**Kick-off: robotic scraper for slatted barn floors**

Dairy farms with slatted passages need the manure pushed through the slots all day. Doing it by hand costs an hour a day. We sell barn equipment through dealers and want a battery robot in next year's catalogue, 400 a year.

**Work**
- Sweep 1,220 mm wide, right up to a wall, pushing 25 kg of slurry at 4 m/min.
- Run 16 hours a day at a mean draw of 140 W.

**The barn**
- Slots are up to 40 mm wide and run either way. Slats stand up to 15 mm proud.
- Gates leave gaps of 1,150 mm. Rails hang 600 mm above the floor. Crossovers where it turns round are 3.5 m wide.
- The slats allow a machine of 500 kg.
- Cows stand on anything flat: allow 3.3 kN from one hoof.
- Slurry, ammonia and a weekly hosing from outside.

**What it must work with**
- Our charging post: 24 V, 25 A, two sprung pads 260 mm apart and 130 mm above the floor.
- 125 kHz tags already laid flush in the floor, read from at most 60 mm.

**People**
- A stop button, and opening the covers, must cut the drives without software.
- One person with hand tools must be able to straighten and move a dead robot.
- The farmer changes the batteries in the barn.

**Cost**
Works cost of 6,000 euros at most. Dealers lose the sale above that.

**Shop and suppliers**
We have sheet metal, welding, machining, painting and assembly. Our suppliers do castings, forgings, extrusions, tube bending, plastics and rubber moulding, gears, springs, plating and electronics.

---

## How heavy must it be?

25 kg of slurry takes about 270 N to push and the scraping edge drags about 200 N, so 470 N. Rolling adds about 3% of the weight, 130 N, which makes 600 N. Wet concrete may give a grip of only 0.3, so the driven wheel needs 2,000 N on it. If half the weight rests there, the robot must weigh 2,000 / 0.5 / 9.81 = 408 kg. The slats allow 500 kg. I aim for 450.

The worst case is a stall with one end of the scraper against a post: about 1,300 N, 597 mm off centre.

## Layout

| Choice | Taken | Rejected, and why |
|---|---|---|
| Drive | One front wheel drives and steers; two free rear wheels | Two driven rear wheels share 600 N. Each has 1,100 N on it, so 330 N of grip at 0.3, but 220 N on a patch of 0.2, and the robot slews. It also needs two traction drives. |
| Weight | Walls and deck of 20 mm plate | A 5 mm frame saves roughly 100 kg, which must go back in as ballast. |
| Blade | Floats on arms | A fixed blade on a 15 mm slat lifts the front wheel 15 × 750/1,052 = 11 mm, and drive is lost. |
| Width | Hinged wings | A rigid 1,220 mm blade cannot pass a 1,150 mm gap. |
| Steering bearing | Slewing ring, 360 mm bore | A small kingpin leaves no way through for a chain, so the motor would hang beside the wheel in slurry. |

The 300 mm tyre reaches up inside the ring, which keeps the machine low. The batteries sit behind it, ahead of the rear axle.

## One wheel that drives and steers

**Drive.** The wheel needs 600 N × 0.15 m = 90 N·m. A 24 V, 200 W worm gearmotor gives 85 N·m, and a 12:24 chain makes that 160 after losses. Speed is 3,000 / 700 = 4.3 rpm, or 4.0 m/min. Chain pull is 160 / 0.073 = 2.2 kN; a 12B chain breaks near 29 kN. The left axle bearing carries about 1.3 + 2.2 = 3.5 kN. At 4 rpm its static rating governs, about 6 kN. This bearing alone also takes the side scrub, up to 1.6 kN, which counts nearly threefold: 3.5 + 2.8 × 1.6 = 8 kN. That is over the rating, so it is a weak spot.

**Steering.** With up to 60% of the weight on it, turning the 200 mm tyre on the spot takes about 0.6 × 2,650 N × 0.2 / 4 = 80 N·m. An 80 W worm gearmotor gives 13 N·m, and 20 teeth on 150 make that 92 after losses. The range is 95° each way, so the robot can turn about the middle of its rear axle. Hard stops lie at 102°.

Both worms hold still without power, so there are no brakes. To free a dead robot, one draws the pinion's cross pin and winds the fork with a 30 mm spanner, then pushes out the pin in the motor sprocket so that the wheel rolls.

**Rear wheels.** Each carries up to 1.1 kN on two 6205 bearings. The 55 mm tread bridges a 40 mm slot. Toothed discs measure travel.

## A blade that follows the slats

The blade is an arc of 1,240 mm radius, hollow side forward, so slurry stays in front of it until it drops. A 10 mm rubber lip rests on the floor by the blade's own weight.

Two flat arms pivot on the chassis 417 mm behind the lip. They swing 2.7° each way, which is 20 mm at the lip. A cross bar between them carries a knuckle, in which a roll post on the blade turns and lets it tilt 3°. A hoof on an end of the blade puts an estimated 164 MPa into this 24.8 mm post, still to be tested. In the stall, the slide pad on that side, 283 mm off centre, takes the twist: 1,300 × 597 / 283 = 2.7 kN.

Each wing is sprung outward and folds 45° when a wall pushes it. The spring gives 105 to 215 N, or 10 to 25 N·m at the hinge. The tip meets a wall 243 mm ahead of the hinge, so folding starts at about 10 / 0.243 = 41 N. Spring and magnet are shut in a stainless tube; a sensor outside reads the magnet, so the wings also find the wall for steering.

## Pieces and processes

At 400 a year, flat laser-cut parts need no tools. I pay for tools only where the shape or the material demands it.

| Pieces | Material | Process and what it asks |
|---|---|---|
| Chassis, fork | S355, painted | Laser and weld; ring seat milled after welding |
| Hood skins, rear panel | 304, 1.5 and 2 mm | Laser and brake; straight folds |
| Lid, nose | 304, 1.5 mm | Shallow pressing, trimmed at the seams |
| Blade, arms, wings | 304 | Laser, rolled, welded; bush seats finished after welding |
| Steering gear, pinion | C45 | Turned and hobbed |
| Axles | C45 | Turned; drive axle ground |
| Rear wheels | Cast iron | Sand cast, rim and hub faces turned |
| Rear treads | Natural rubber | Vulcanised onto the wheel |
| Lips | Natural rubber | Die cut flat, bent by their clamp strips |
| Pivot, roll and rod bushes, slide pads, antenna holder | Acetal | Turned; no grease in slurry |
| Blade cover | HDPE | Thermoformed, so tapered walls |

Bought: gearmotors, drive wheel, slewing ring, chain, bearings, seals, gas springs, batteries, switchgear and sensors.

## Power and leads

Two 12 V, 130 Ah gel batteries hold 3,120 Wh. A day takes 16 × 140 = 2,240 Wh, or 72%. Each plus pole has its own 60 A fuse. The stop button and a magnetic lid switch, in series, feed the contactor coil and the gate drivers.

The controller sits in a sealed box with 17 sockets, coded so that no plug fits where it does harm. The traction leads loop over the steering axis from a fixed bridge. The wing leads flex in a bow between clips on chassis and blade. No lead runs to the lid.

## Assembly and service

1. Weld, mill and paint the chassis; fit the rear wheels.
2. Fit steering motor, ring, gear and pinion, then the fork.
3. Lift the wheel set into the fork's open dropouts from below; fit motor, chain and shim.
4. Pin on the finished blade.
5. Fit electrics, batteries and control box, then the hood.

The battery clamp is 472 mm wide and lifts out between hood rails 484 mm apart, with the unplugged box on it. Shims under the motor take up chain wear. The wheel set comes out downward.

## Check against the brief

- **Sweep 1,220 mm:** met. The spread wings measure 1,220, but the rubber clamped to them ends 5 mm short of that on each side. So the foot of each wing's lip runs on straight below the steel tip, 25 mm at 12° outward, which adds 25 × sin 12° = 5 mm. Along a wall the sprung tip touches, its rubber at most 4 mm off.
- **25 kg at 4 m/min:** speed met by ratio. Some 25 kg of the blade rests on its lip, so with half of the remaining weight in front the grip is 0.3 × 2,080 = 625 N against 600; to be tested.
- **16 hours:** met on capacity at 140 W with new batteries; ageing, cold and recharging in the other 8 hours have to be worked out. The 140 W itself is to be tested: at the full 600 N the traction motor alone takes about 11 × 90 / 160 × 24 = 150 W.
- **Slots of 40 mm:** met; the rear tread has 47 mm of flat.
- **Slats 15 mm proud:** the float allows 20 mm and the lowest steel is 18 mm up. Whether the lip climbs the edge is to be tested.
- **1,150 mm gap:** missed. The robot fits, 1,039 over the wing levers with the wings folded. But a post that meets a wing's tip head-on presses the wing open instead of folding it, and each tip stands (1,220 − 1,150) / 2 = 35 mm in the way. It needs a slanted guide that turns the push inward; the slope has to be worked out and driving in tested.
- **Under 600 mm:** met, 541.
- **3.5 m crossover:** met; the wing tips sweep a 3.06 m circle.
- **500 kg:** met by estimate, 450.
- **Hoof of 3.3 kN:** to be tested, once the bending of the lid's 1.5 mm sheet between ribs 416 mm apart is worked out.
- **Hosing:** to be tested. Fuses and contactor rely on the hood and rubber boots.
- **Slurry and ammonia:** not shown. Ammonia attacks zinc and brass, so the finish on hubs, bearing housings and charge contacts has to be worked out.
- **Post and tags:** the antenna is 44 mm up, but 44 + 15 = 59 with the wheels on proud slats, so reading the tags beside the steel floor is to be tested. The contacts are at 260 and 130 mm as asked, but lie 49 mm inside the towing eye and deeper behind the rear edge, which the post must not press, so the reach of its pads has to be found out before docking is tested.
- **Stop without software:** missed at one cover. The circuit meets it for the button and the lid; covers that are screwed on have no switch. Of these only the chain case cover bares a drive while the lid is shut; it needs a switch in series with the lid's. A place for it in the slurry, and a way for its lead through the fork and round the steering axis, have to be worked out.
- **Dead robot, hand tools:** both drives can be freed by hand; the 15 N·m at the spanner is to be tested. The push, about 130 + 200 = 330 N with the blade down, is too much for most: at a grip of 0.3 it takes a person of 330 / 0.3 / 9.81 = 112 kg. So each robot must come with a 5 kN hand winch, not yet among the model's parts, which pulls it by the towing eye from a barn post; the pull over proud slats is to be tested.
- **Battery change in the barn:** met by layout. Each battery weighs 39 kg, so it has a strap handle on each end, which folds up 70 mm above its top for two people or a hoist.
- **6,000 euros:** not costed; quotes and shop times have to be added up before release. The single traction drive, plate as ballast and untooled flat parts serve it.

There is no bumper, and that I can't accept. The hardware current limit still allows 200 / 0.15 = 1,330 N at the wheel, and only software stops the robot sooner: enough to crush someone against a wall. Pressure-sensitive edges must open the stop button's circuit, and run all round, since the front also swings sideways. Their place above the slurry, a tripping force above the push that folds a wing, and enough give to free a person from the locked robot have to be worked out.

Weak spots still open: full side scrub together with full chain pull overloads the left axle bearing, which must become a 22207 spherical roller bearing, the same size with over ten times the rating. The roll post alone keeps the blade from pitching, so fatigue at its 1.5 mm fillet has to be worked out. After hand steering, the shaft must be run to straight ahead before its pin goes back, or the angle sensor loses its zero; a way to find it again is still needed.

I have yet to draw the pressure-sensitive edges, the cover switch, the tip guides and the new bearing, so the model that follows lacks them. I won't release it without all four.

design.py (build123d, millimetres) builds the pieces and their assembly, and ends with product, the parts list, where each made piece names the folder of its shop programs. Its other words: bodies: what moves as one, the first standing still; joins: how the copies of a body hold; joints: a tree, each at 0 in the pose drawn; after: joints that move first; holds_by: the pair that keeps a setting, or hand, or load; stops: copies that meet at the end of a range; loops: pins that close a linkage; couples: gears, screws, belts and cables; rolls: how it runs on the floor; springs: their two ends; cables: drawn only; order: each copy with the way it comes from, and how far; show: about six seconds of the product at work; along: threaded on before the wire is fixed; carries: the load of its use; yearly: how many are made in a year; spec: the ratings, loads, sizes and flows of such a product; drives: what moves each axis; tools: tool points with their payload. Part 1 of 4:

FILE: design.py
import functools
import math

from build123d import *


# Slat-floor manure scraper, a front-drive tricycle. Forward is -y, its left is +x, the wing hinges lie near y = 0.
# A corner of an outline is (a, b) or (a, b, r): r > 0 rounds it, r < 0 chamfers it. Turned profiles are (radius, z).

UP, DOWN, LEFT, RIGHT, FORE, AFT = (0, 0, 1), (0, 0, -1), (1, 0, 0), (-1, 0, 0), (0, -1, 0), (0, 1, 0)
STANDING, HANGING = (Align.CENTER, Align.CENTER, Align.MIN), (Align.CENTER, Align.CENTER, Align.MAX)
CLEAR = {4: 4.5, 5: 5.5, 6: 6.6, 8: 9, 10: 11}  # ISO 273 clearance holes
EDGE_BREAK = 0.3  # on cut edges that a hand or a hoof meets; with edge=0 a piece is its blank, before it is brushed

# ---- Axes
STEER_Y, STEER_RANGE, STEER_STOP = 395, 95, 102  # the stop finger ends its range 30 short of its post
DRIVE_R, DRIVE_W = 150, 200
REAR_Y, REAR_R = 1145, 185
FLOAT_Y, FLOAT_Z, FLOAT_RANGE, FLOAT_STOP_Y = 510, 68, 2.7, 207
ROLL_Z, ROLL_RANGE = 54, 3
HINGE_X, HINGE_Y, WING_RANGE = 472, 4, 45
LID_PIVOT, LID_RANGE = (238, 397), 75  # the open lid stands ahead of the lifting eyes

# ---- Hood: its side profile (y, z) passes from the ridge to the flank as the cross-section (x, drop) falls
SKIN, HALF, SHOULDER_DROP = 1.5, 330, 95
HOOD_RIDGE = [(146, 150, 0), (38, 308, 48), (190, 407, 700), (420, 541, 330), (1372, 538, 45), (1392, 150, 0)]
HOOD_FLANK = [(140, 150, 0), (94, 266, 30), (205, 348, 450), (420, 450, 220), (1352, 437, 14), (1367, 150, 0)]
HOOD_BANDS = [[(-205, 10), (0, -10), (205, 10)],  # crown
              [(205, 10), (240, 13.5), (268, 33.5)],  # upper round
              [(268, 33.5), (316, 68)],  # bevel
              [(316, 68), (329, 77.5), (HALF, SHOULDER_DROP)]]  # lower round
HOOD_LEANS = [-5.5, 5.5, 36, 36, 90]  # of the sheet, where the bands begin and end
SEAM_Z, SEAM_GAP, SEAM_Y, SEAM_TOP = 394, 2.5, 314, (200, 477)
WEEP_Y, WEEP_R = 450, 5
CHIN_Z, CHEEK, PANEL_Y, PANEL_T = 210, 6, 1320, 2
NOSE_ZONE = [(0, CHIN_Z), (SEAM_Y, CHIN_Z), (SEAM_Y, SEAM_Z), SEAM_TOP, (0, SEAM_TOP[1])]
SKIN_X = HALF - SKIN
SKIN_EDGE = [(117, CHIN_Z), (138, 160, 40), (159, 112, 5), (925, 99, 40), (990, 206, 30), (PANEL_Y + PANEL_T, 266, 12)]
SKIN_SCREWS = [(319, 360), (798, 348)]
HOOD_GAP, HOOD_HOLE, HOOD_WASHER = 2, 10, (6.4, 17, 3)  # all round the chassis; the holes take 2 of weld error
SPACER_D, SPACER_PITCH, SPACER_L = 16, 1.5, 14  # threaded sleeves in the chassis, run out against the hood through its screw holes
SILL_Y, BRACE_Y, BRACE_Z = (320, 1308), 845, (270, 340)
SEAL_T, SEAL_LAPS = 3, (20, 14)  # under the nose's edge and under the lid's
PANEL_Z, PANEL_NOTCH, PANEL_FLANGE = 270, (182, 381), [(325, PANEL_Y), (325, 1351, 4), (268, 1365), (205, 1371)]  # rear panel
PANEL_SCREWS = [(x, 295) for x in (-205, 205)]
SWITCH_HOLE = 22.5  # IEC 60947 22 mm holes
SWITCH_PANEL_T, SWITCH_RECESS = 3, 50  # IEC 60947-5-1 22 mm devices clamp 1 to 6 mm, so the tail plate is recessed behind them
FRAME_T, RIB_X, RIB_DEPTH, RAIL_X, RAIL_Z = 6, 208, 26, 242, (355, 405)  # lid ribs and hood rails
RAIL_LEG_Y, RAIL_LEG_W, RAIL_FORK = 172, 24, (40, 16)  # the hood stands on its rails' legs
NECK_R, NECK_W, NECK_ANGLE = 70, 24, -39  # gooseneck hinge
STRUT_FOOT, STRUT_HEAD, STRUT_X, STRUT_EYE, STRUT_TUBE, STRUT_LUG, STRUT_NECK = (585, 335), (347, 455), 228, 10, 225, 32, (18, 12)  # gas springs, rod down
LID_JOURNAL, LID_PLAY = 12, 0.25
GUARD_SWITCH, GUARD_SWITCH_PITCH, GUARD_SWITCH_GAP = (36, 26, 13), 22, 4  # the lid's interlock: a switch on the right tub wall under a magnet on the rib
LID_SWITCH_Y, LID_SWITCH_Z = 1222, 363
LID_MAGNET_Z = LID_SWITCH_Z + GUARD_SWITCH[1] + GUARD_SWITCH_GAP
LID_SWITCH_SCREWS = [LID_SWITCH_Y + s * GUARD_SWITCH_PITCH / 2 for s in (-1, 1)]
BUFFER_Y, BUFFER_H, LATCH_Z, LATCH_GRIP, HOOK_R, TOE_H = 1342, 12, 365, 40, 30, 14
LATCH_X = RIB_X + FRAME_T / 2  # the lid pulls through the hook's axis, so it cannot turn it open

# ---- Chassis
HEAVY, FLOOR_T, TUB_T, FRONT_T = 20, 12, 12, 8  # plate thicknesses
WALL_X, TAIL_Y = SKIN_X - HOOD_GAP, PANEL_Y - HOOD_GAP
INNER_X = WALL_X - HEAVY
BELLY_Z, DECK_Z, APRON_Z = 60, 237, 100
FLOOR_TOP, DECK_TOP = BELLY_Z + FLOOR_T, DECK_Z + HEAVY
WALL_EDGE = [(182, DECK_TOP), (182, 30, 15), (250, 30, 30), (275, 41, 30), (535, 41, 20), (560, 60, 20), (852, 57, 10), (890, APRON_Z, 10), (890, DECK_TOP, 10)]
WALL_EAR = 40
FRONT_Y, BULKHEAD_Y, STEP_Y, DECK_Y = 205, 600, 880, (152, 690)  # rear faces of the cross plates
TUB_X, TAIL_TOP, STEP_TOP, ARCH_Y, ARCH_Z = 220, 335, 315, (1030, 1250), 375
STOP_X, ISOLATOR_X, SOUNDER_X, RADIO_X = SWITCHES_X = (-140, -70, 0, 70)  # on the tail plate, under the lid's overhang
RECESSED_X = (STOP_X, SOUNDER_X)
SWITCH_Z, STOP_COLLAR = 340, (70, 36, 2)  # the collar's diameter, height and wall; it stands 4 proud of the button
DRAIN_D, DRAINS = 16, [(190, y) for y in (640, 750, 1280)]
EYE_BOLT, TAIL_EYE_Z, TOW_Y, EYE_D, EYE_W = (205, 620), 420, 1355, 30, 64  # lifting eyes, and the towing eye, which meets a wall first
EYE_TURN = 75  # each ring lies in the plane of its sling
TUB_END = TAIL_Y - TUB_T
WING_LEAD = (150, 172)  # the wing sensors' way up through the deck
LEAD_X, LEAD_D, CLIP_WALL, CLIP_REACH = 290, 5, 1.5, 11  # and along it
LEAD_RISE = LEAD_D / 2 + CLIP_WALL
LEAD_CLIPS = [(LEAD_X - CLIP_REACH, y) for y in (270, 570)]
BOW_X, BLADE_CLIP, APRON_CLIP = 60, (120, 165), (120, 201)  # they flex in a bow between a clip on the top plate and one on the front plate

# ---- Steering
RING_BORE, RING_RACE, RING_D, RING_H, RING_RISE, RING_SEAT = 360, 410, 460, 25, 6, 2
RING_Z, DECK_BORE, PILOT_PLAY = DECK_TOP - RING_SEAT, RING_BORE + 4, 0.1
RING_PCD, CROWN_PCD, RING_SCREWS = 438, 384, 8
MODULE, GEAR_TEETH, PINION_TEETH, BACKLASH = 3, 150, 20, 0.15
GEAR_W, GEAR_RECESS, PINION_W, PINION_BORE = 28, 3, 30, 20
PINION_HUB, PINION_FLATS, PINION_CAP = (40, 30), (30, 22), (50, 32)  # across and high; the hub stands out of the gear guard under a cap
PINION_L = PINION_W + PINION_HUB[1]
PINION_PIN_Z = PINION_L - PINION_FLATS[1] / 2
GEAR_Z = RING_Z + RING_H + RING_RISE - GEAR_RECESS
PINION_Y = STEER_Y + MODULE * (GEAR_TEETH + PINION_TEETH) / 2
STEER_FLANGE, STEER_PILOT, STEER_H, STEER_JOURNAL, STEER_SUNK = (90, 36), 50, 84, 25, 70
FINGER_W, FINGER_R, POST_R, POST_D = 24, (150, 260), 249, 25  # hard stops
POST = Vector(POST_R, (FINGER_W + POST_D) / 2).rotate(Axis.Z, STEER_STOP - 90)
POSTS = [(s * POST.X, STEER_Y + POST.Y) for s in (1, -1)]
BRIDGE_ANGLE, BRIDGE_R, BRIDGE_Z, BRIDGE_W, BRIDGE_T, BRIDGE_FOOT, BRIDGE_NOSE = 60, 262, 462, 60, 5, 52, 10
BRIDGE_SCREWS = [(BRIDGE_R + 36, y) for y in (-16, 16)]
ENCODER_SCREWS, ENCODER_H, CLIP_R = [(x, 0) for x in (-26, 26)], 28, 50

GEAR_GUARD_R, GEAR_GUARD_H, GEAR_GUARD_RISE, GEAR_GUARD_GAP, GEAR_GUARD_SCREWS = (232.5, 37), 54, 58, 1, (420, 344)  # radii round gear and pinion

# ---- Fork and traction
FORK_T, LEG_X, LEG_R = 10, 136, 94
CROWN_Z = GEAR_Z + GEAR_W - GEAR_RECESS
CROWN_TOP = CROWN_Z + FORK_T
SHROUD_R, SHROUD_T, SHROUD_H, SHROUD_ARC = 174, 3, 80, 359.8
CASE_T, CASE_W, CASE_R, CASE_CORNER, CASE_SCREWS = 4, 29, 89, 32, [(y, -72) for y in (-72, 72)]  # chain case
CASE_X = LEG_X - CASE_W
PITCH, ROLLER, SPROCKET_W, SMALL_TEETH, LARGE_TEETH, LINKS, CENTRES = 19.05, 12.07, 11, 12, 24, 42, 225  # ISO 606 12B-1; a new chain has 1.3 to spare
SPROCKET_X, SPROCKET_L, MOTOR_HUB_D, MOTOR_HUB_L, DRIVE_PIN_X = 108, 20, 52, 40, 100
MOTOR_Z, SHIM_T, TAKE_UP, GEARBOX_X, GEARBOX_H, MOTOR_SHAFT = DRIVE_R + CENTRES, 2, 10, (-25, 84), 110, 30
MOTOR_FOOT, MOTOR_FEET = [(-25, -82, 5), (80, -82, 5), (80, 82, 5), (-25, 82, 5)], [(x, y) for x in (-10, 65) for y in (-68, 68)]
GUARD_T, GUARD_R, GUARD_X, GUARD_FOOT, GUARD_SCREW = 2, 49, (86, 139), (92, 124), 111
AXLE_D, HUB_HALF, SLEEVE_D, AXLE_KEY, AXLE_KEY_X = 35, 97, 50, (180, 10, 8), 42  # DIN 6885 key
B2207, B6205 = (35, 47, 72, 23), (25, 33.6, 52, 15)  # bore, inner ring, outside, width
SEAT_2207, SEAT_6205 = (B2207[2] + 0.02) / 2, (B6205[2] - 0.02) / 2  # radii of the H7 and N7 seats
BEARING_X, BEARING_FLOAT, BEARING_CLIP = 139, 2, (72, 75, 2.5, 2.65)  # a DIN 472 circlip locates the left bearing, the right one floats
HOUSING_X, HOUSING_D, HOUSING_FLANGE, HOUSING_SCREWS = (130, 176), 84, 140, (50, 110)
AXLE_SEAL, END_WASHER_T = (SLEEVE_D, 65, 8), 7
AXLE_ENDS = (-BEARING_X - BEARING_FLOAT - B2207[3], BEARING_X + B2207[3])
KEYWAYS = {35: (10, 20.8)}  # DIN 6885 hub keyways: width, floor from the axis

# ---- Rear wheels; z of their profiles runs outward from the tub wall
STUB_X = TUB_X + TUB_T
TREAD_T, RIM_Z, DISC_Z, WHEEL_PILOT, WHEEL_PCD = 8, (28, 83), (48, 60), 70, 116
RIM_R = REAR_R - TREAD_T
HUB_Z, HUB_BEARINGS, HUB_SEAL = (8, 68), (16, 37), (32, 52, 7)
STUB_END = HUB_BEARINGS[1] + B6205[3]
PULSE_T, PULSE_R, PULSE_TEETH, PULSE_TOOTH, PULSE_PCD = 3, 70, 12, 12, 64  # IEC 60947-5-2 wheel for an M12 sensor: teeth 12, gaps 24
PULSE_GAP, PROXIMITY_L = 1, 50
PROXIMITY_OUT = HUB_Z[0] - PULSE_T - PULSE_GAP
STUB_WASHER, STUB_TIP, STUB_FLATS = (21, 44, 8), (16, 12), 13  # DIN 7349 washer; a spanner holds the tip against the nut
WASHER_D, WASHER_T = 32, 3  # retains a shaft end

# ---- Blade
PLATE_Z, PLATE_T, PLATE_ROUND = 90, 8, 2
PLATE_EDGE = [(191, 175, 3), (191, 158, 3), (322, 158, 3), (322, 146, 5), (338, 146, 5), (338, 158, 3), (375, 158, 90), (425, 170, 120), (507, 170, 46), (502, -38, 28), (390, 11, 220)]
BLADE_Y, BLADE_R, BLADE_ARC = 93, 1240, 21  # front of the lip; half of its arc in degrees
BEAM_T, BEAM_Z, LIP_T, LIP_H, TONGUE_H, TONGUE_ARC, BEAM_ARC = 8, 22, 10, 81, 30, 22.2, 20.35
STRIP_T, STRIP_Z, STRIP_ARC, STRIP_BOLTS, BOLT_ARC, BOLT_Z = 4, 19, 14, 4, 3.75, 50
BEAM_BACK = BLADE_Y + LIP_T + BEAM_T
ARM_T, ARM_H, ARM_Y = 10, 45, (161, 532)
YOKE_Y, YOKE_Z, YOKE_T, PAD_X, PAD_Z, PAD_T, PAD_STEM = 163, (35, 80), 15, 283, 58, 4, 16
THRUST_Y, THRUST_Z, THRUST_W = YOKE_Y - PAD_T - 1, 38, 72
PIN_D, BUSH_D, BUSH_FLANGE, BUSH_L, KNUCKLE_D, KNUCKLE_L, END_PLAY = 20, 25, 2.5, 16, 40, 38, 0.5
JOURNAL_L = KNUCKLE_L + 2 * BUSH_FLANGE + END_PLAY
HINGE_COLLAR_D, HINGE_COLLAR_T, HINGE_SPIGOT = 30, 4, 14
HINGE_L = HINGE_COLLAR_T + JOURNAL_L
KNUCKLE_Z = PLATE_Z - HINGE_L + BUSH_FLANGE
ARM_X = WALL_X + BUSH_FLANGE + END_PLAY
ARM_PIN_L, ROLL_SHOULDER = 24, 27
ROLL_D, ROLL_BUSH_D, ROLL_FLANGE_D, ROLL_FILLET = 25, 30, 38, 1.5  # the roll post alone keeps the blade from pitching under a hoof
ROLL_Y = BEAM_BACK + ROLL_SHOULDER + BUSH_FLANGE
COVER_H, COVER_WALL, COVER_ROUND, COVER_GAP = 78, 2.6, 15, 0.2
COVER_BASE, COVER_TOP = [(324, 157, 16), (324, 122, 22), (222, 26, 30)], [(306, 152, 16), (306, 124, 22), (210, 48, 30)]
COVER_SKIRT, SKIRT_H = [(323, 156, 16), (323, 122, 22), (222, 27, 30)], COVER_H / 5
COVER_SLIT, COVER_SCREW = [(194, 34), (168, 64)], (270, 13)
NOTCH_W, GROMMET_Y, GROMMET_LIP = 11, (153, 157.5), 2  # the wing sensors' leads leave under the rim
TAB_W, TAB_H, TAB_T, COVER_SLOT, COVER_SLEEVE = 30, 28, 6, (12, 9.5), (6.2, 9, 3)

# ---- Wings; their own x runs from the hinge along the root, y outward
WING_SPREAD, WING_R, WING_ARC, WING_T, WING_W, WING_Z = 38.6, 600, 26.6, 4, 33, (18, 81)
WING_CENTRE = (0, KNUCKLE_D / 2 + WING_T - WING_R)
WING_STUDS, WING_SLOT, WING_STRIP_Z, STUD_L = [(11.5, 60), (17, 60), (22.5, 60), (25.3, 43)], (5.7, 60), (26, 78), 25  # degrees along it, height
TIP_L, TIP_BEND, CAP_T, CAP_ROUND = 20, 11, 6, 3
LIP_FOOT = (25, 16)  # length and height; below the steel tip the lip runs on to the full sweep
SLOT_L, SLOT_W, SLOT_SHIFT = 24, 8.5, 0.5  # the clamp strip's slots lie so many degrees beyond their studs
LEVER_R, LEVER_ANGLE, LEVER_T, WING_STOP_W, WING_STOP_ALONG = 120, 124, 8, 30, 35
LEVER_EDGE = [(-19, 4), (-19, 40, 12), (-45, 48, 15), (-84, 103, 11), (-64, 117, 11), (14, 56, 40), (14, 10)]
LEVER_PIN, FOLDED_PIN = (Vector(HINGE_X, HINGE_Y) + Vector(LEVER_R, 0).rotate(Axis.Z, LEVER_ANGLE - a) for a in (0, WING_RANGE))

# ---- Sealed spring cartridges, pinned to the beam and to the wing levers; their own z runs outward from the inner pin
ROD_PIVOT, ROD_Z, ROD_D, CLEVIS_L, CLEVIS_W, CLEVIS_PIN, EYE_BUSH = Vector(37, 135), 68, 12, 40, 20, 10, 12
ROD_REACH = (LEVER_PIN - ROD_PIVOT).length
ROD_STROKE = round((FOLDED_PIN - ROD_PIVOT).length - ROD_REACH + 0.05, 1)
TUBE_D, TUBE_BORE, PLUG_T, GUIDE_D, GUIDE_L, WIPER = 36, 31, 4, 32, 26, (ROD_D, 20, 5)
GUIDE_CLIP = (GUIDE_D, 33.7, 1.2, 1.3)  # DIN 472: bore, groove, thickness, groove's width
SPRING_WIRE, SPRING_D, SPRING_COILS, SPRING_FREE, SPRING_L, SPRING_Z = 3, 30, 29, 290, 206, 86  # 105 to 215 N: 10 to 25 N m at the wing
GUIDE_Z = SPRING_Z + SPRING_L
COLLAR_T, MAGNET_T, SENSOR_X, SENSOR_Y, SENSOR_PITCH = 13, 6, 150, 128, 160

# ---- Batteries and electrics
BATTERY, BATTERY_Y, TERMINAL, MAT_T, MAT_SQUEEZED = (410, 180, 240), (805, 990), (170, 65), 3, 2.5
POLE_D, POLE_H, POLE_FUSE = 20, 10, (40, 28, 3)  # the terminal fuse's reach, height and bar
MAIN_D, MAIN_X, MAIN_CLIPS = 7, 200, 110  # 10 mm2 battery leads, clipped along the clamp
MAIN_RISE, MINUS_CLIP, PLUS_CLIP = MAIN_D / 2 + CLIP_WALL, (1115, 225), (1185, 321)  # and apart on the right tub wall
CLAMP_CLIPS = (2 * (MAIN_X - CLIP_REACH), MAIN_CLIPS)
BAY_Y = sum(BATTERY_Y) / 2
BAY_L = BATTERY_Y[1] - BATTERY_Y[0] + BATTERY[1]
FOAM_T, FOAM_SQUEEZED, FOAM_W, FOAM_X = 10, 6.5, 70, 160  # presses on batteries 2 lower or higher too
TUB_TOP = FLOOR_TOP + MAT_SQUEEZED + BATTERY[2] + FOAM_SQUEEZED
TRAY_T, TRAY_W, TRAY_SCREWS = 6, 220, (2 * TUB_X + TUB_T, 170)
MOUNTS, MOUNT_H = (220, 120), 15
BOX, BOX_WALL, BOX_LID_T, BOX_SCREWS = (300, 200, 84), 4, 6, (286, 186)
BOX_Z = TUB_TOP + TRAY_T + MOUNT_H
BOARD, BOARD_CORNER, BOARD_RISE, SOCKET_Y, PORT_Z = (260, 150, 1.6), 3, 12, 62, 58
BOARD_HOLES = [(x, y) for x in (-123, -41, 41, 123) for y in (-47, 47)]
FRONT_PORTS = {"right wing": -122, "steering motor": -60, "traction motor": 8, "motor pulses": 56, "steering angle": 86, "left wing": 117}
REAR_PORTS = {"right wheel": -117, "lid": -96, "supply": -72, "stop": -53, "main coil": -39, "sounder": -13, "antenna": 13, "dock": 39, "control": 65, "radio": 91, "left wheel": 117}
POWER_PORTS = ["steering motor", "traction motor", "supply"]
STOP_PORTS, STOP_PORT_Z = ["stop", "lid"], 34  # a lower row
SIGNAL_PORTS = [port for port in (*FRONT_PORTS, *REAR_PORTS) if port not in POWER_PORTS]
SIGNAL_PLUG, POWER_PLUG, SOCKET_NOSE = (16, 12, 15, 48), (22, 20, 26, 56), (7, 17)  # panel thread, coupling thread, the plug's width and reach
# Ports share a coding only where they have the same supply on the same pins, so that no plug fits where it does harm.
# Size, coding (IEC 61076-2-101 and -111 for M12), poles and ports
CONNECTORS = {"A4": (SIGNAL_PLUG, "M12 A-coded", 4, ["left wheel", "right wheel", "dock"]),
              "A8": (SIGNAL_PLUG, "M12 A-coded", 8, ["steering angle"]),
              "A12": (SIGNAL_PLUG, "M12 A-coded", 12, ["antenna"]),
              "B5": (SIGNAL_PLUG, "M12 B-coded", 5, ["left wing", "right wing"]),
              "C3": (SIGNAL_PLUG, "M12 C-coded", 3, ["sounder"]),
              "D4": (SIGNAL_PLUG, "M12 D-coded", 4, ["radio"]),
              "P5": (SIGNAL_PLUG, "M12 P-coded", 5, ["motor pulses"]),
              "L4": (SIGNAL_PLUG, "M12 L-coded", 4, STOP_PORTS),
              "S3": (SIGNAL_PLUG, "M12 S-coded", 3, ["main coil"]),
              "T4": (SIGNAL_PLUG, "M12 T-coded", 4, ["control"]),
              "2P": (POWER_PLUG, "size 21, 30 A", 2, ["supply"]),
              "3P": (POWER_PLUG, "size 21, 30 A", 3, ["traction motor"]),
              "4P": (POWER_PLUG, "size 21, 30 A", 4, ["steering motor"])}
CHARGE_FUSE_X, FUSE_X, CONTACTOR_X, CONTROL_FUSE_X, DIODE_X = SWITCHGEAR_X = (-170, -92, -14, 64, 142)
SWITCHGEAR_Z, SWITCHGEAR_PITCH, FUSE_DEPTH, CONTACTOR_DEPTH = 210, 54, 30, 45
CONTACT_X, CONTACT_Z, INSULATOR_D, INSULATOR_T = 130, 130, 24, 10
ANTENNA_Y, ANTENNA_Z, ANTENNA_D, ANTENNA_PCD, HOLDER_D, HOLDER_PCD, HOLDER_T = 1203, 44, 100, 122, 140, 166, 8


# ---------------------------------------------------------------- Outlines and places

def outline(corners, inset=0.0):
    """A flat face through the corners, drawn in all round by inset."""
    if sum(a[0] * b[1] - a[1] * b[0] for a, b in zip(corners, corners[1:] + corners[:1])) < 0:
        corners = corners[::-1]
    points = [Vector(c[0], c[1]) for c in corners]
    inward = [Vector(UP).cross(b - a).normalized() for a, b in zip(points, points[1:] + points[:1])]
    points = [p + (inward[k - 1] + inward[k]) * (inset / (1 + inward[k - 1].dot(inward[k]))) for k, p in enumerate(points)]
    face = Face(Wire.make_polygon(points))
    for point, corner in zip(points, corners):
        if len(corner) > 2 and corner[2]:
            vertex = [face.vertices().sort_by_distance(point)[0]]
            face = face.fillet_2d(corner[2] - inset, vertex) if corner[2] > 0 else face.chamfer_2d(-corner[2], -corner[2], vertex)
    return face


def symmetric(half):
    return half + [(-c[0], *c[1:]) for c in half[::-1]]


def section(profile):
    """The half section of a turned piece, to be revolved about z."""
    return Plane.XZ * outline(profile)


def tube_profile(bore, outside, length, edge=0.5):
    return [(bore / 2, 0, -edge), (outside / 2, 0, -edge), (outside / 2, length, -edge), (bore / 2, length, -edge)]


def clip_groove(clip, z):
    """The section of a circlip's groove in a bore, from z up."""
    _, groove, _, width = clip
    return section([(0, z), (groove / 2, z), (groove / 2, z + width), (0, z + width)])


def polar(radius, degrees, centre=(0, 0)):
    return centre[0] + radius * math.cos(math.radians(degrees)), centre[1] + radius * math.sin(math.radians(degrees))


def bolt_circle(diameter, count):
    return [polar(diameter / 2, (k + 0.5) * 360 / count) for k in range(count)]


def corners_of(size):
    return [(a * size[0] / 2, b * size[1] / 2) for a, b in ((1, -1), (1, 1), (-1, 1), (-1, -1))]


def band(radius, width, start, end, centre=(0, 0)):
    """Part of a ring, from radius outward; start and end are degrees from +y toward +x."""
    arcs = [Edge.make_three_point_arc(*(polar(r, 90 - a, centre) for a in (start, (start + end) / 2, end))) for r in (radius, radius + width)]
    face = Face(Wire([arcs[0], Edge.make_line(arcs[0] @ 1, arcs[1] @ 1), arcs[1], Edge.make_line(arcs[1] @ 0, arcs[0] @ 0)]))
    return face if face.normal_at().Z > 0 else -face


def at(point, way=UP, x=None):
    """A place whose z runs along way."""
    return Plane(origin=point, z_dir=way, x_dir=x).location


def across(x, y=0, z=0):
    """For a piece drawn in (y, z), its thickness toward +x."""
    return at((x, y, z), LEFT, AFT)


def facing(y, x=0, z=0):
    """For a piece drawn in (x, z), its thickness toward -y."""
    return at((x, y, z), FORE, LEFT)


def inward_at(radius, degrees, z, centre=(0, 0)):
    """A place on a rolled face, looking at its centre."""
    return at((*polar(radius, 90 - degrees, centre), z), (*polar(-1, 90 - degrees), 0), UP)


def opposite(place):
    """The same place on the robot's other side, for a piece that is symmetric about its own xz plane."""
    plane = Plane(place)
    return at(*((-v.X, v.Y, v.Z) for v in (plane.origin, plane.z_dir, plane.x_dir)))


def both(*places):
    return [*places, *map(opposite, places)]


def flipped(place, thickness):
    """A flat piece on the left, and turned over on the right."""
    return [place, opposite(place) * Pos(0, 0, thickness) * Rot(180, 0, 0)]


# ---------------------------------------------------------------- Hood

def hood_profile(drop, inset=0.0):
    share = drop / SHOULDER_DROP
    return outline([[a + (b - a) * share for a, b in zip(p, q)] for p, q in zip(HOOD_RIDGE, HOOD_FLANK)], inset)


def hood_lining(x, inset=0.0):
    """The side profile just inside the sheet, at x."""
    curve = next(Edge.make_bezier(*points) for points in HOOD_BANDS if points[0][0] <= x < points[-1][0])
    return hood_profile(curve.find_intersection_points(Axis((x, 0, 0), AFT))[0].Y, SKIN + 0.1 + inset)


@functools.cache
def hood_body(wall=0.0):
    """The hood as one solid; with a wall, the room inside it."""
    lofts = []
    for points, first, last in zip(HOOD_BANDS, HOOD_LEANS, HOOD_LEANS[1:]):
        curve, sections = Edge.make_bezier(*points), []
        for t in (0, 1) if len(points) == 2 else (0, 0.25, 0.5, 0.75, 1):
            point, lean = curve @ t, math.radians(first + (last - first) * t)
            profile = hood_profile(point.Y, wall * math.cos(lean))
            sections.append((Plane.YZ.offset(point.X - wall * math.sin(lean)) * profile).outer_wire())
        lofts.append(Solid.make_loft(sections))
    return lofts[0].fuse(*lofts[1:], *(side.mirror(Plane.YZ) for side in lofts[1:]))


def cut_faces(part, thickness):
    """The narrow faces of a piece of sheet."""
    return part.faces().filter_by(lambda face: face.area < thickness * face.outer_wire().length)


def cut_edges(faces):
    """Both borders of a run of cut faces."""
    edges = [edge for face in faces for edge in face.edges()]
    return [edge for edge in edges if edges.count(edge) == 1]


def make_lid():
    low, top = SEAM_Z + SEAM_GAP, (SEAM_TOP[0], SEAM_TOP[1] + SEAM_GAP)
    with BuildPart() as part:
        add(hood_body())
        extrude(Plane.YZ * outline([top, (SEAM_Y, low), (1400, low), (1400, 600), (top[0], 600)]), 2 * HALF, both=True, mode=Mode.INTERSECT)
        add(hood_body(SKIN), mode=Mode.SUBTRACT)
        with Locations(across(0, WEEP_Y, low)):  # a notch in each rim drains the gutter
            Hole(WEEP_R)
        inner, outer = Wire.combine(cut_edges(cut_faces(part, SKIN))).sort_by(SortBy.LENGTH)
        fillet(outer.edges(), EDGE_BREAK)
        chamfer(inner.edges(), EDGE_BREAK)
    return part.part


def make_nose():
    with BuildPart() as part:
        add(hood_body())
        extrude(Plane.YZ * outline(NOSE_ZONE), 2 * HALF, both=True, mode=Mode.INTERSECT)
        add(hood_body(SKIN), mode=Mode.SUBTRACT)
        extrude(Plane.YZ * hood_profile(SHOULDER_DROP, CHEEK), 2 * HALF, both=True, mode=Mode.SUBTRACT)
    return part.part


def make_left_side_skin(edge=EDGE_BREAK):  # its top is folded in to the rail: a round shoulder under the lid's rim, and a gutter
    bend, rail = SEAM_Z - 2 * SKIN, RAIL_X + FRAME_T - SKIN_X
    with BuildPart() as part:
        with BuildSketch():
            add(outline([*SKIN_EDGE, (PANEL_Y + PANEL_T, bend), (0, bend), (0, CHIN_Z)]))
            add(outline(NOSE_ZONE, -0.1) - hood_profile(SHOULDER_DROP, CHEEK + 0.1), mode=Mode.SUBTRACT)  # butt seam with the nose, ground flush
            with Locations(SKIN_SCREWS):
                Circle(HOOD_HOLE / 2, mode=Mode.SUBTRACT)
        extrude(amount=SKIN)
        sill = outline([(bend - 1, 0), (bend - 1, SKIN), (SEAM_Z, SKIN, 2 * SKIN), (SEAM_Z, rail), (SEAM_Z - SKIN, rail), (SEAM_Z - SKIN, 0, SKIN)])
        extrude(Plane.YZ.offset(SILL_Y[0]) * sill, SILL_Y[1] - SILL_Y[0], dir=LEFT)
        if edge:  # from the chin along its lower edge, and up the rear end
            chamfer(cut_edges(cut_faces(part, SKIN).filter_by(lambda f: f.center().Y < (bend if f.center().X > BRACE_Y else CHIN_Z) - 1)), edge)
    return part.part


def make_right_side_skin(edge=EDGE_BREAK):
    return mirrored(make_left_side_skin(edge))


def make_flank_brace():  # backs the skin beside the rear tyre, from the step plate to the rear panel
    return plate([(BRACE_Y, BRACE_Z[0], 6), (PANEL_Y, BRACE_Z[0]), (PANEL_Y, BRACE_Z[1]), (BRACE_Y, BRACE_Z[1], 6)], FRAME_T)


def make_rear_panel(edge=EDGE_BREAK):  # its flange closes the lid's overhang, its notch drops over the tail plate's switches
    back, top, end = PANEL_Y + PANEL_T, RAIL_Z[1], PANEL_FLANGE[-1][1]
    with BuildPart() as part:
        extrude(Plane.YZ * outline([(PANEL_Y, PANEL_Z), (back, PANEL_Z), (back, top - PANEL_T, PANEL_T), (end, top - PANEL_T), (end, top), (PANEL_Y, top, 2 * PANEL_T)]), SKIN_X, both=True)
        with BuildSketch(Plane.XY.offset(SEAM_Z - 2 * SKIN)):
            add(outline(symmetric([(HALF, PANEL_Y), (HALF, end)])))
            add(outline(symmetric(PANEL_FLANGE)), mode=Mode.SUBTRACT)
        extrude(amount=top, mode=Mode.SUBTRACT)
        with BuildSketch(Plane(facing(back))):
            add(outline(symmetric([(PANEL_NOTCH[0], PANEL_Z), (*PANEL_NOTCH, 12)])))
            with Locations((LATCH_X, LATCH_Z)):
                Circle(SWITCH_HOLE / 2)
            with Locations(PANEL_SCREWS):
                Circle(HOOD_HOLE / 2)
        extrude(amount=PANEL_T, mode=Mode.SUBTRACT)
        with Locations(both(Pos(LATCH_X, BUFFER_Y, top))):
            Hole(CLEAR[6] / 2, PANEL_T)
        if edge:  # its lower edge and the notch
            chamfer(cut_edges(cut_faces(part, PANEL_T).filter_by(lambda f: f.center().Z < (PANEL_NOTCH[1] if abs(f.center().X) < PANEL_NOTCH[0] + 1 else PANEL_Z) + 1)), edge)
    return part.part


def make_hood_rail():  # the gutter's inner wall; it carries the lid's hinge and a gas spring, stands on the deck and straddles the step plate
    (low, high), (fork, prong), slot = RAIL_Z, RAIL_FORK, TUB_T / 2 + 0.5
    with BuildPart() as part:
        with BuildSketch():
            add(outline([(110, low), (PANEL_Y, low), (PANEL_Y, high), (256, high, 20), (222, 430), (110, 430)]))
            with Locations((RAIL_LEG_Y, 0)):
                add(outline(symmetric([(RAIL_LEG_W / 2, DECK_TOP, 3), (fork / 2, low)])))
            with Locations((STEP_Y - TUB_T / 2, 0)):
                add(outline(symmetric([(slot, STEP_TOP), (slot, STEP_TOP - 6), (slot + 6, STEP_TOP - prong, 2), (fork / 2, STEP_TOP - prong, 3), (fork / 2, low)])))
            SlotCenterPoint((STRUT_FOOT[0], low), STRUT_FOOT, STRUT_LUG)
            add(hood_lining(RAIL_X + FRAME_T), mode=Mode.INTERSECT)
            with Locations(LID_PIVOT, STRUT_FOOT):
                Circle(CLEAR[8] / 2, mode=Mode.SUBTRACT)
        extrude(amount=FRAME_T)
    return part.part


def make_lid_rib():  # gooseneck in front; at the rear a heel for the buffer, a toe for the latch and a tab for the magnet
    toe, cam, heel, end = LATCH_Z + HOOK_R - 1, PANEL_Y - LATCH_GRIP, RAIL_Z[1] + BUFFER_H, BUFFER_Y + 14
    web = LID_SWITCH_Y - GUARD_SWITCH[0] / 2 - 2
    with BuildPart() as part:
        with BuildSketch():
            add(outline([(295, 400), (end, heel + 10), (end, 600), (295, 600)]))
            add(hood_lining(RIB_X + FRAME_T, RIB_DEPTH), mode=Mode.SUBTRACT)
            add(band(NECK_R - NECK_W / 2, NECK_W, 35, 90 - NECK_ANGLE, LID_PIVOT))
            with Locations(polar(NECK_R / 2, NECK_ANGLE, LID_PIVOT)):
                SlotCenterToCenter(NECK_R, NECK_W, rotation=NECK_ANGLE)
            with Locations(LID_PIVOT):
                Circle(13)
            with Locations((STRUT_HEAD[0], STRUT_HEAD[1] + 25)):
                SlotCenterToCenter(50, STRUT_LUG, rotation=90)
            add(outline([(cam - 40, 600), (cam - 40, heel, 10), (web, heel - 10, 4), (web, toe - TOE_H, 4), (cam + 8, toe - TOE_H, 3), (cam + 8, toe, 2), (cam - 12, toe, 3),
                         (cam - 12, heel, 5), (end, heel, 3), (end, 600)]))
            add(hood_lining(RIB_X + FRAME_T), mode=Mode.INTERSECT)
            with Locations(LID_PIVOT):
                Circle(LID_JOURNAL / 2, mode=Mode.SUBTRACT)
            with Locations(STRUT_HEAD):
                Circle(CLEAR[8] / 2, mode=Mode.SUBTRACT)
            with Locations([(y, LID_MAGNET_Z) for y in LID_SWITCH_SCREWS]):
                Circle(4 / 2, mode=Mode.SUBTRACT)
        extrude(amount=FRAME_T)
    return part.part


def journal_profile(stand_off, eye):
    """A bronze spacer that a bolt clamps; an eye turns on its thin end."""
    r, shoulder, end = (LID_JOURNAL - LID_PLAY) / 2, stand_off - LID_PLAY, stand_off + eye + LID_PLAY
    return [(4.1, 0), (9, 0, -0.5), (9, shoulder, -0.5), (r, shoulder), (r, end, -0.3), (4.1, end)]


LID_PIVOT_PROFILE = journal_profile(RAIL_X - RIB_X - FRAME_T, FRAME_T)
STRUT_PIVOT_PROFILE = journal_profile(RAIL_X - STRUT_X - STRUT_EYE / 2, STRUT_EYE)


def turned(profile):
    with BuildPart() as part:
        revolve(section(profile), Axis.Z)
    return part.part


def make_lid_pivot():
    return turned(LID_PIVOT_PROFILE)


def make_strut_pivot():
    return turned(STRUT_PIVOT_PROFILE)


# ---------------------------------------------------------------- Chassis

def make_side_wall():
    swing = 2 * (FLOAT_Y - FLOAT_STOP_Y) * math.sin(math.radians(FLOAT_RANGE))
    with BuildPart() as part:
        with BuildSketch():
            add(outline(WALL_EDGE))
            for y, z in SKIN_SCREWS:  # ears for the hood
                with Locations((y, (z + DECK_Z) / 2)):
                    SlotCenterToCenter(z - DECK_Z, WALL_EAR, rotation=90)
            with Locations(SKIN_SCREWS):
                Circle(SPACER_D / 2, mode=Mode.SUBTRACT)
            with Locations((FLOAT_Y, FLOAT_Z)):
                Circle(BUSH_D / 2, mode=Mode.SUBTRACT)
            with Locations((FLOAT_STOP_Y, FLOAT_Z)):  # limits the blade's float
                RectangleRounded(PIN_D + 3, round(swing + PIN_D + 0.05, 1), 8, mode=Mode.SUBTRACT)
        extrude(amount=HEAVY)
    return part.part


def plate(corners, thickness):
    with BuildPart() as part:
        extrude(outline(corners), thickness)
    return part.part


def make_front_plate():
    with BuildPart() as part:
        extrude(outline(symmetric([(INNER_X, APRON_Z), (INNER_X, DECK_Z)])), FRONT_T)
        with Locations(symmetric([APRON_CLIP])):
            Hole(5 / 2)
    return part.part


def make_bulkhead():  # closes the wheel well off from the battery tub
    return plate(symmetric([(INNER_X, BELLY_Z), (INNER_X, DECK_Z)]), TUB_T)


def make_step_plate():  # front of the rear wheel's house; its head backs the hood's flank brace
    head, neck = WALL_X - FRAME_T, DECK_TOP + 8
    return plate([(STUB_X, APRON_Z), (INNER_X, APRON_Z), (INNER_X, neck, 3), (head, neck, 3), (head, STEP_TOP, -8), (STUB_X, STEP_TOP)], TUB_T)


def make_deck(pilot=STEER_PILOT + PILOT_PLAY):  # the ring's seat and the motor's pilot fix the gears' centres
    with BuildPart() as part:
        with BuildSketch():
            add(outline(symmetric([(INNER_X, DECK_Y[0], 15), (INNER_X, DECK_Y[1])])))
            with Locations((0, STEER_Y)):
                Circle(DECK_BORE / 2, mode=Mode.SUBTRACT)
                with Locations(bolt_circle(RING_PCD, RING_SCREWS)):
                    Circle(8 / 2, mode=Mode.SUBTRACT)
                with Locations(Rot(0, 0, BRIDGE_ANGLE)), Locations(BRIDGE_SCREWS):
                    Circle(8 / 2, mode=Mode.SUBTRACT)
                with Locations(corners_of(GEAR_GUARD_SCREWS)):
                    Circle(6 / 2, mode=Mode.SUBTRACT)
            for places, d in ((symmetric(LEAD_CLIPS), 5), (POSTS, 10), (symmetric([EYE_BOLT]), 12)):
                with Locations(places):
                    Circle(d / 2, mode=Mode.SUBTRACT)
            with Locations((0, PINION_Y)):
                Circle(pilot / 2, mode=Mode.SUBTRACT)
                Rectangle(30, 60, align=(Align.CENTER, Align.MIN), mode=Mode.SUBTRACT)  # the motor's shaft slides in here
                with Locations(corners_of(STEER_FLANGE)):
                    Circle(CLEAR[6] / 2, mode=Mode.SUBTRACT)
            with Locations(symmetric([(WING_LEAD[0], DECK_Y[0])])):
                SlotCenterToCenter(2 * (WING_LEAD[1] - DECK_Y[0]), 20, rotation=90, mode=Mode.SUBTRACT)
        extrude(amount=HEAVY)
        with Locations((0, STEER_Y, HEAVY)):
            Hole((RING_D + PILOT_PLAY) / 2, RING_SEAT)
    return part.part


def make_tub_wall():  # beside the rear tyre it rises behind the hood's rail, as a mudguard
    with BuildPart() as part:
        with BuildSketch():
            add(outline([(BULKHEAD_Y, BELLY_Z), (TUB_END, BELLY_Z), (TUB_END, TAIL_TOP), (ARCH_Y[1] + 15, TAIL_TOP, 6), (ARCH_Y[1], ARCH_Z, 10),
                         (ARCH_Y[0], ARCH_Z, 10), (ARCH_Y[0] - 10, TUB_TOP, 6), (DECK_Y[1] + 60, TUB_TOP, 20), (DECK_Y[1] + 10, DECK_Z, 6), (BULKHEAD_Y, DECK_Z)]))
            with Locations((REAR_Y, REAR_R)):
                Circle(B6205[0] / 2, mode=Mode.SUBTRACT)
            for places, d in (([(REAR_Y, REAR_R + PULSE_R)], 12), ([MINUS_CLIP, PLUS_CLIP], 5), ([(y, LID_SWITCH_Z) for y in LID_SWITCH_SCREWS], 4)):
                with Locations(places):
                    Circle(d / 2, mode=Mode.SUBTRACT)
        extrude(amount=TUB_T)
        with Locations([at((BAY_Y + s * TRAY_SCREWS[1] / 2, TUB_TOP, TUB_T / 2), AFT) for s in (-1, 1)]):
            Hole(6 / 2, 15)
    return part.part


def make_floor():  # each bay has its drains; its tongue is the towing eye
    with BuildPart() as part:
        with BuildSketch():
            add(outline(symmetric([(TUB_X, BULKHEAD_Y), (TUB_X, TUB_END)])))
            SlotCenterPoint((0, TUB_END), (0, TOW_Y), EYE_W)
            for places, d in (([(0, TOW_Y)], EYE_D), (symmetric(DRAINS), DRAIN_D)):
                with Locations(places):
                    Circle(d / 2, mode=Mode.SUBTRACT)
            with Locations((0, ANTENNA_Y)):
                Circle(HOLDER_D / 2 + 0.3, mode=Mode.SUBTRACT)
                with Locations(bolt_circle(HOLDER_PCD, 4)):
                    Circle(6 / 2, mode=Mode.SUBTRACT)
        extrude(amount=FLOOR_T)
    return part.part


SWITCHGEAR_SCREWS = [(x + s * SWITCHGEAR_PITCH / 2, SWITCHGEAR_Z) for x in SWITCHGEAR_X for s in (-1, 1)]


def make_tail_plate():  # its head carries the switches and the rear lifting eye
    tongue, (x, z) = EYE_W / 2 + 0.2, PANEL_NOTCH
    with BuildPart() as part:
        with BuildSketch():
            add(outline(symmetric([(tongue, FLOOR_TOP + 0.2), (tongue, BELLY_Z), (STUB_X, BELLY_Z), (STUB_X, TAIL_TOP), (x + 8, TAIL_TOP, 6), (x + 8, z + 10, 10)])))
            SlotCenterPoint((0, z), (0, TAIL_EYE_Z), EYE_W)
            for places, d in ((PANEL_SCREWS, SPACER_D), (SWITCHGEAR_SCREWS, 5), ([(0, CONTACT_Z)], 12), (symmetric([(CONTACT_X, CONTACT_Z)]), INSULATOR_D + 0.5),
                              ([(a, SWITCH_Z) for a in SWITCHES_X], SWITCH_HOLE), ([(0, TAIL_EYE_Z)], EYE_D)):
                with Locations(places):
                    Circle(d / 2, mode=Mode.SUBTRACT)
        extrude(amount=TUB_T)
        with Locations([(a, SWITCH_Z, TUB_T) for a in RECESSED_X]):
            Hole(SWITCH_RECESS / 2, TUB_T - SWITCH_PANEL_T)
    return part.part


def make_battery_stop():
    x = BATTERY[0] / 2 + 2
    return plate(symmetric([(x, 1), (x, -25, 3), (x + 10, -25, 3), (x + 10, 19, 6)]), TUB_T)


POST_H = CROWN_TOP + FORK_T - DECK_TOP
POST_PROFILE = tube_profile(10.5, POST_D, POST_H)


def make_stop_post():  # screwed on once the ring's seat is milled; a stall tips it with 32 N m, and its screw holds it down with 70
    return turned(POST_PROFILE)


# ---------------------------------------------------------------- Steering

def gear_outline(teeth):
    """Involute teeth of 20 degrees, one of them on +x."""
    pitch, pressure = MODULE * teeth / 2, math.radians(20)
    base, root, tip = pitch * math.cos(pressure), pitch - 1.25 * MODULE, pitch + MODULE

    def half_angle(r):
        roll = math.acos(min(base / r, 1))
        return math.degrees((math.pi * MODULE / 2 - BACKLASH) / (2 * pitch) + math.tan(pressure) - pressure - math.tan(roll) + roll)

    start, edges = max(base, root), []
    for middle in (360 * k / teeth for k in range(teeth)):
        for side in (-1, 1):
            edges.append(Edge.make_three_point_arc(*(polar(r, middle + side * half_angle(r)) for r in (start, (start + tip) / 2, tip))))
            if start > root:
                edges.append(Edge.make_line(*(polar(r, middle + side * half_angle(start)) for r in (root, start))))
        edges.append(Edge.make_three_point_arc(*(polar(tip, middle + side * half_angle(tip)) for side in (-1, 0, 1))))
        edges.append(Edge.make_line(polar(root, middle + half_angle(start)), polar(root, middle + 360 / teeth - half_angle(start))))
    face = Face(Wire(edges))
    return face if face.normal_at().Z > 0 else -face


def keyed_bore(diameter):
    width, floor = KEYWAYS[diameter]
    return Face(Wire.make_circle(diameter / 2)) + outline([(0, -width / 2), (floor, -width / 2), (floor, width / 2), (0, width / 2)])


# Pilots: below on the slewing ring, above for the fork crown
GEAR_BORE = [(RING_RACE / 2, GEAR_W, -0.5), (RING_RACE / 2, GEAR_W - GEAR_RECESS), (RING_BORE / 2, GEAR_W - GEAR_RECESS, -1),
             (RING_BORE / 2, GEAR_RECESS, -1), (RING_RACE / 2, GEAR_RECESS), (RING_RACE / 2, 0, -0.5)]

def make_steering_gear():
    with BuildPart() as part:
        extrude(gear_outline(GEAR_TEETH), GEAR_W)
        rim = MODULE * GEAR_TEETH
        revolve(section([(rim, 0), (rim, GEAR_W), *GEAR_BORE]), Axis.Z, mode=Mode.INTERSECT)
        with Locations(bolt_circle(CROWN_PCD, RING_SCREWS)):
            Hole(CLEAR[8] / 2)
    return part.part


def pinion_profile(bore, tip):
    hub, edge = PINION_HUB[0] / 2, 0.5 + (PINION_BORE - bore) / 2
    return [(bore / 2, 0, -edge), (tip / 2, 0), (tip / 2, PINION_W), (hub, PINION_W, -1), (hub, PINION_L, -1), (bore / 2, PINION_L, -edge)]


def make_pinion():  # with its cross pin drawn it idles on the locked shaft, and a spanner on its flats steers a dead robot with 15 N m
    flats, high = PINION_FLATS
    with BuildPart() as part:
        extrude(gear_outline(PINION_TEETH), PINION_L)
        revolve(section(pinion_profile(PINION_BORE, 2 * MODULE * PINION_TEETH)), Axis.Z, mode=Mode.INTERSECT)
        with Locations([(s * flats, 0, PINION_L) for s in (-1, 1)]):
            Box(flats, PINION_HUB[0], high, align=HANGING, mode=Mode.SUBTRACT)
        with Locations(across(0, 0, PINION_PIN_Z)):
            Hole(CLEVIS_PIN / 2)
    return part.part


def make_slot_cover():  # closes the deck under the pinion
    with BuildPart() as part:
        with BuildSketch():
            RectangleRounded(STEER_FLANGE[0] + 16, STEER_FLANGE[1] + 12, 4)
            Rectangle(50, DECK_Y[1] - PINION_Y, align=(Align.CENTER, Align.MIN))
            Circle(14, mode=Mode.SUBTRACT)
            with Locations(corners_of(STEER_FLANGE)):
                Circle(CLEAR[6] / 2, mode=Mode.SUBTRACT)
        extrude(amount=SKIN)
    return part.part


def gear_guard_outline(out):
    """The left half of a drop round gear and pinion, on the guard's inside (0) or further out."""
    (large, small), pinion = GEAR_GUARD_R, (0, PINION_Y - STEER_Y)
    touch = math.degrees(math.asin((large - small) / pinion[1]))
    front = Edge.make_three_point_arc(*(polar(large + out, a) for a in (-90, 0, touch)))
    rear = Edge.make_three_point_arc(*(polar(small + out, a, pinion) for a in (touch, (touch + 90) / 2, 90)))
    return Face(Wire([front, Edge.make_line(front @ 1, rear @ 0), rear, Edge.make_line(rear @ 1, front @ 0)]))


def make_gear_guard_top():  # each half lifts off with the wheel steered away from it
    x, y = (GEAR_GUARD_SCREWS[0] - GEAR_GUARD_GAP) / 2, GEAR_GUARD_SCREWS[1] / 2
    with BuildPart() as part:
        with BuildSketch():
            add(gear_guard_outline(SKIN))
            for ear in (Vector(x, y), Vector(x, -y)):
                SlotCenterPoint(ear * 0.9, ear, 30)
            with Locations((x, y), (x, -y)):
                Circle(CLEAR[6] / 2, mode=Mode.SUBTRACT)
            Circle(RING_RACE / 2 + 3, mode=Mode.SUBTRACT)
            with Locations((-GEAR_GUARD_GAP / 2, PINION_Y - STEER_Y)):
                Circle(PINION_CAP[0] / 2, mode=Mode.SUBTRACT)
        extrude(amount=SKIN)
    return part.part


def make_gear_guard_skirt():
    with BuildPart() as part:
        extrude(gear_guard_outline(SKIN) - gear_guard_outline(0), GEAR_GUARD_H, dir=UP)
    return part.part


def make_cable_bridge():  # holds the traction motor's cable loop over the steering axis; it ends at the clip, so the loop swings clear of it
    t, r, top, end = BRIDGE_T, BRIDGE_R, BRIDGE_Z - DECK_TOP, CLIP_R - BRIDGE_NOSE
    with BuildPart() as part:
        extrude(section([(end, top), (r, top, 5), (r, 0, 5 + t), (r + BRIDGE_FOOT, 0), (r + BRIDGE_FOOT, t), (r + t, t, 5),
                         (r + t, top + t, 5 + t), (end, top + t)]), BRIDGE_W / 2, both=True)
        for places, d in ((BRIDGE_SCREWS, CLEAR[8]), ([(CLIP_R, -21)], 5)):
            with Locations(places):
                Hole(d / 2)
    return part.part


# ---------------------------------------------------------------- Fork

def make_fork_crown():
    with BuildPart() as part:
        with BuildSketch():
            Circle(RING_RACE / 2 - 0.25)
            with Locations((LEG_X, 0)):  # the chain's window, which also holds the ends of the case's rim
                Rectangle(CASE_W + 0.5, 2 * LEG_R, align=(Align.MAX, Align.CENTER), mode=Mode.SUBTRACT)
            with Locations(bolt_circle(CROWN_PCD, RING_SCREWS)):
                Circle(CLEAR[8] / 2, mode=Mode.SUBTRACT)
            with Locations(MOTOR_FEET):
                Circle(8 / 2, mode=Mode.SUBTRACT)
            with Locations([(sum(GUARD_X) / 2, s * GUARD_SCREW) for s in (-1, 1)]):
                Circle(6 / 2, mode=Mode.SUBTRACT)
        extrude(amount=FORK_T)
    return part.part


def leg_outline(half, top=CROWN_Z):
    """Square about the axle with round corners, straight up to the crown."""
    return outline(symmetric([(half, -half, CASE_CORNER + half - CASE_R), (half, top - DRIVE_R)]))


def make_fork_leg():  # an open dropout: the wheel comes out downward with its axle and bearings
    slot = HOUSING_D / 2 + 0.2
    with BuildPart() as part:
        with BuildSketch():
            add(leg_outline(LEG_R))
            Circle(slot, mode=Mode.SUBTRACT)
            add(outline(symmetric([(slot, 0), (slot, 6 - LEG_R), (slot + 3, -LEG_R)])), mode=Mode.SUBTRACT)
        extrude(amount=FORK_T)
        for places, d in ((corners_of(HOUSING_SCREWS[::-1]), 8), (CASE_SCREWS, CLEAR[6])):
            with Locations(places):
                Hole(d / 2)
    return part.part


def make_wheel_shroud():  # keeps what the tyre carries up off the slewing ring, and drops it below the deck
    with BuildPart() as part:
        extrude(band(SHROUD_R, SHROUD_T, 180 - SHROUD_ARC / 2, 180 + SHROUD_ARC / 2), SHROUD_H)
    return part.part


def make_case_rim():
    with BuildPart() as part:
        extrude(leg_outline(CASE_R + CASE_T, CROWN_TOP - 1) - leg_outline(CASE_R, CROWN_TOP), CASE_W)
    return part.part


def make_case_wall():  # with its rim a tray, screwed to the left leg
    with BuildPart() as part:
        extrude(leg_outline(LEG_R, CROWN_Z - 1), CASE_T)
        Hole(SLEEVE_D / 2 + 1)
        with Locations(CASE_SCREWS):
            Hole(6 / 2)
    return part.part


def make_case_cover():  # shuts the dropout, through which the chain is seen and flushed; the gap over its flange drains the case
    t, top, low, flange = GUARD_T, -48, -LEG_R - GUARD_T, -16
    with BuildPart() as part:
        extrude(Plane.YZ * outline([(top, 0), (top, t), (low - t, t, 2 * t), (low - t, flange), (low, flange), (low, 0, t)]), CASE_R - 5, both=True)
        Hole(HOUSING_FLANGE / 2 + 0.5)
        with Locations(CASE_SCREWS):
            Hole(CLEAR[6] / 2)
    return part.part


def make_stop_finger():
    return plate(symmetric([(FINGER_W / 2, -FINGER_R[0], 3), (FINGER_W / 2, -FINGER_R[1], 3)]), FORK_T)


def make_motor_shim():  # slides in under the loosened motor; more of them, up to TAKE_UP, take up 2.5% of chain wear
    with BuildPart() as part:
        with BuildSketch():
            add(outline(MOTOR_FOOT))
            for x, y in MOTOR_FEET[:2]:
                SlotCenterPoint((GEARBOX_X[1], y), (x, y), CLEAR[8], mode=Mode.SUBTRACT)
        extrude(amount=SHIM_T)
    return part.part


def guard_corners(out):
    """Foot and apex of the arch over the motor sprocket, on its inside (0) or further out."""
    foot, rise = GUARD_FOOT[0], MOTOR_Z + TAKE_UP - CROWN_TOP
    lean = math.atan2(foot, rise) - math.asin(GUARD_R / math.hypot(foot, rise))
    apex = rise + (GUARD_R + out) / math.sin(lean)
    return (apex - out) * math.tan(lean), apex


def make_guard_arch():
    (x0, z0), (x1, z1), t, end = guard_corners(0), guard_corners(GUARD_T), GUARD_T, GUARD_FOOT[1]
    with BuildPart() as part:
        extrude(outline([(end, 0), (x0, 0, 2 * t), (0, z0, GUARD_R), (-x0, 0, 2 * t), (-end, 0),
                         (-end, t), (-x1, t, t), (0, z1, GUARD_R + t), (x1, t, t), (end, t)]), GUARD_X[1] - GUARD_X[0])
        with Locations([at((s * GUARD_SCREW, t, (GUARD_X[1] - GUARD_X[0]) / 2), AFT) for s in (-1, 1)]):
            Hole(CLEAR[6] / 2, t)
    return part.part


def make_guard_cheek():
    x, z = guard_corners(0)
    return plate([(x, 0, 2), (0, z, GUARD_R), (-x, 0, 2)], GUARD_T)


def make_guard_back():  # its slot drops over the sprocket's hub
    with BuildPart() as part:
        add(make_guard_cheek())
        with BuildSketch():
            SlotCenterToCenter(2 * (MOTOR_Z + TAKE_UP - CROWN_TOP), MOTOR_HUB_D + 6, rotation=90)
        extrude(amount=GUARD_T, mode=Mode.SUBTRACT)
    return part.part


AXLE_PROFILE = [(0, AXLE_ENDS[0] + 26), (5, AXLE_ENDS[0] + 26), (5, AXLE_ENDS[0] + 0.5), (AXLE_D / 2, AXLE_ENDS[0] + 0.5, -1),
                (AXLE_D / 2, AXLE_ENDS[1] - 0.5, -1), (5, AXLE_ENDS[1] - 0.5), (5, AXLE_ENDS[1] - 26), (0, AXLE_ENDS[1] - 26)]
AXLE_KEYSEAT = AXLE_D / 2 - 5  # DIN 6885


def make_drive_axle():
    with BuildPart() as part:
        revolve(section(AXLE_PROFILE), Axis.Z)
        with BuildSketch(Plane(at((AXLE_KEYSEAT, 0, AXLE_KEY_X), LEFT, UP))):
            SlotOverall(*AXLE_KEY[:2])
        extrude(amount=AXLE_KEY[2], mode=Mode.SUBTRACT)
    return part.part


HOUSING_PROFILE = [(AXLE_SEAL[1] / 2, HOUSING_X[0], -0.5), (HOUSING_D / 2, HOUSING_X[0], -1), (HOUSING_D / 2, LEG_X + FORK_T),
                   (HOUSING_FLANGE / 2, LEG_X + FORK_T, -0.5), (HOUSING_FLANGE / 2, LEG_X + 2 * FORK_T, -0.5), (HOUSING_D / 2, LEG_X + 2 * FORK_T),
                   (HOUSING_D / 2, HOUSING_X[1], -1), (SEAT_2207, HOUSING_X[1], -1), (SEAT_2207, BEARING_X), (AXLE_SEAL[1] / 2, BEARING_X)]


def make_bearing_housing():
    with BuildPart() as part:
        revolve(section(HOUSING_PROFILE), Axis.Z)
        revolve(clip_groove(BEARING_CLIP, BEARING_X + B2207[3]), Axis.Z, mode=Mode.SUBTRACT)
        with Locations((0, 0, HOUSING_X[1])), Locations(corners_of(HOUSING_SCREWS)):
            Hole(CLEAR[8] / 2)
    return part.part


SHORT_SLEEVE_PROFILE = tube_profile(AXLE_D + 0.1, SLEEVE_D, SPROCKET_X - HUB_HALF)
LONG_SLEEVE_PROFILE = tube_profile(AXLE_D + 0.1, SLEEVE_D, BEARING_X + BEARING_FLOAT - HUB_HALF)
END_WASHER_PROFILE = [(5.5, 0), (22.5, 0, -0.5), (22.5, END_WASHER_T, -0.5), (11.2, END_WASHER_T), (5.5, END_WASHER_T - 5.7)]  # ISO 10642 M10 countersink


def make_short_sleeve():  # seal track
    with BuildPart() as part:
        revolve(section(SHORT_SLEEVE_PROFILE), Axis.Z)
        extrude(keyed_bore(AXLE_D), SPROCKET_X - HUB_HALF, mode=Mode.SUBTRACT)
    return part.part


def make_long_sleeve():  # seal track
    return turned(LONG_SLEEVE_PROFILE)


def make_end_washer():
    return turned(END_WASHER_PROFILE)


def make_shaft_washer():
    with BuildPart() as part:
        Cylinder(WASHER_D / 2, WASHER_T, align=STANDING)
        Hole(CLEAR[8] / 2)
    return part.part
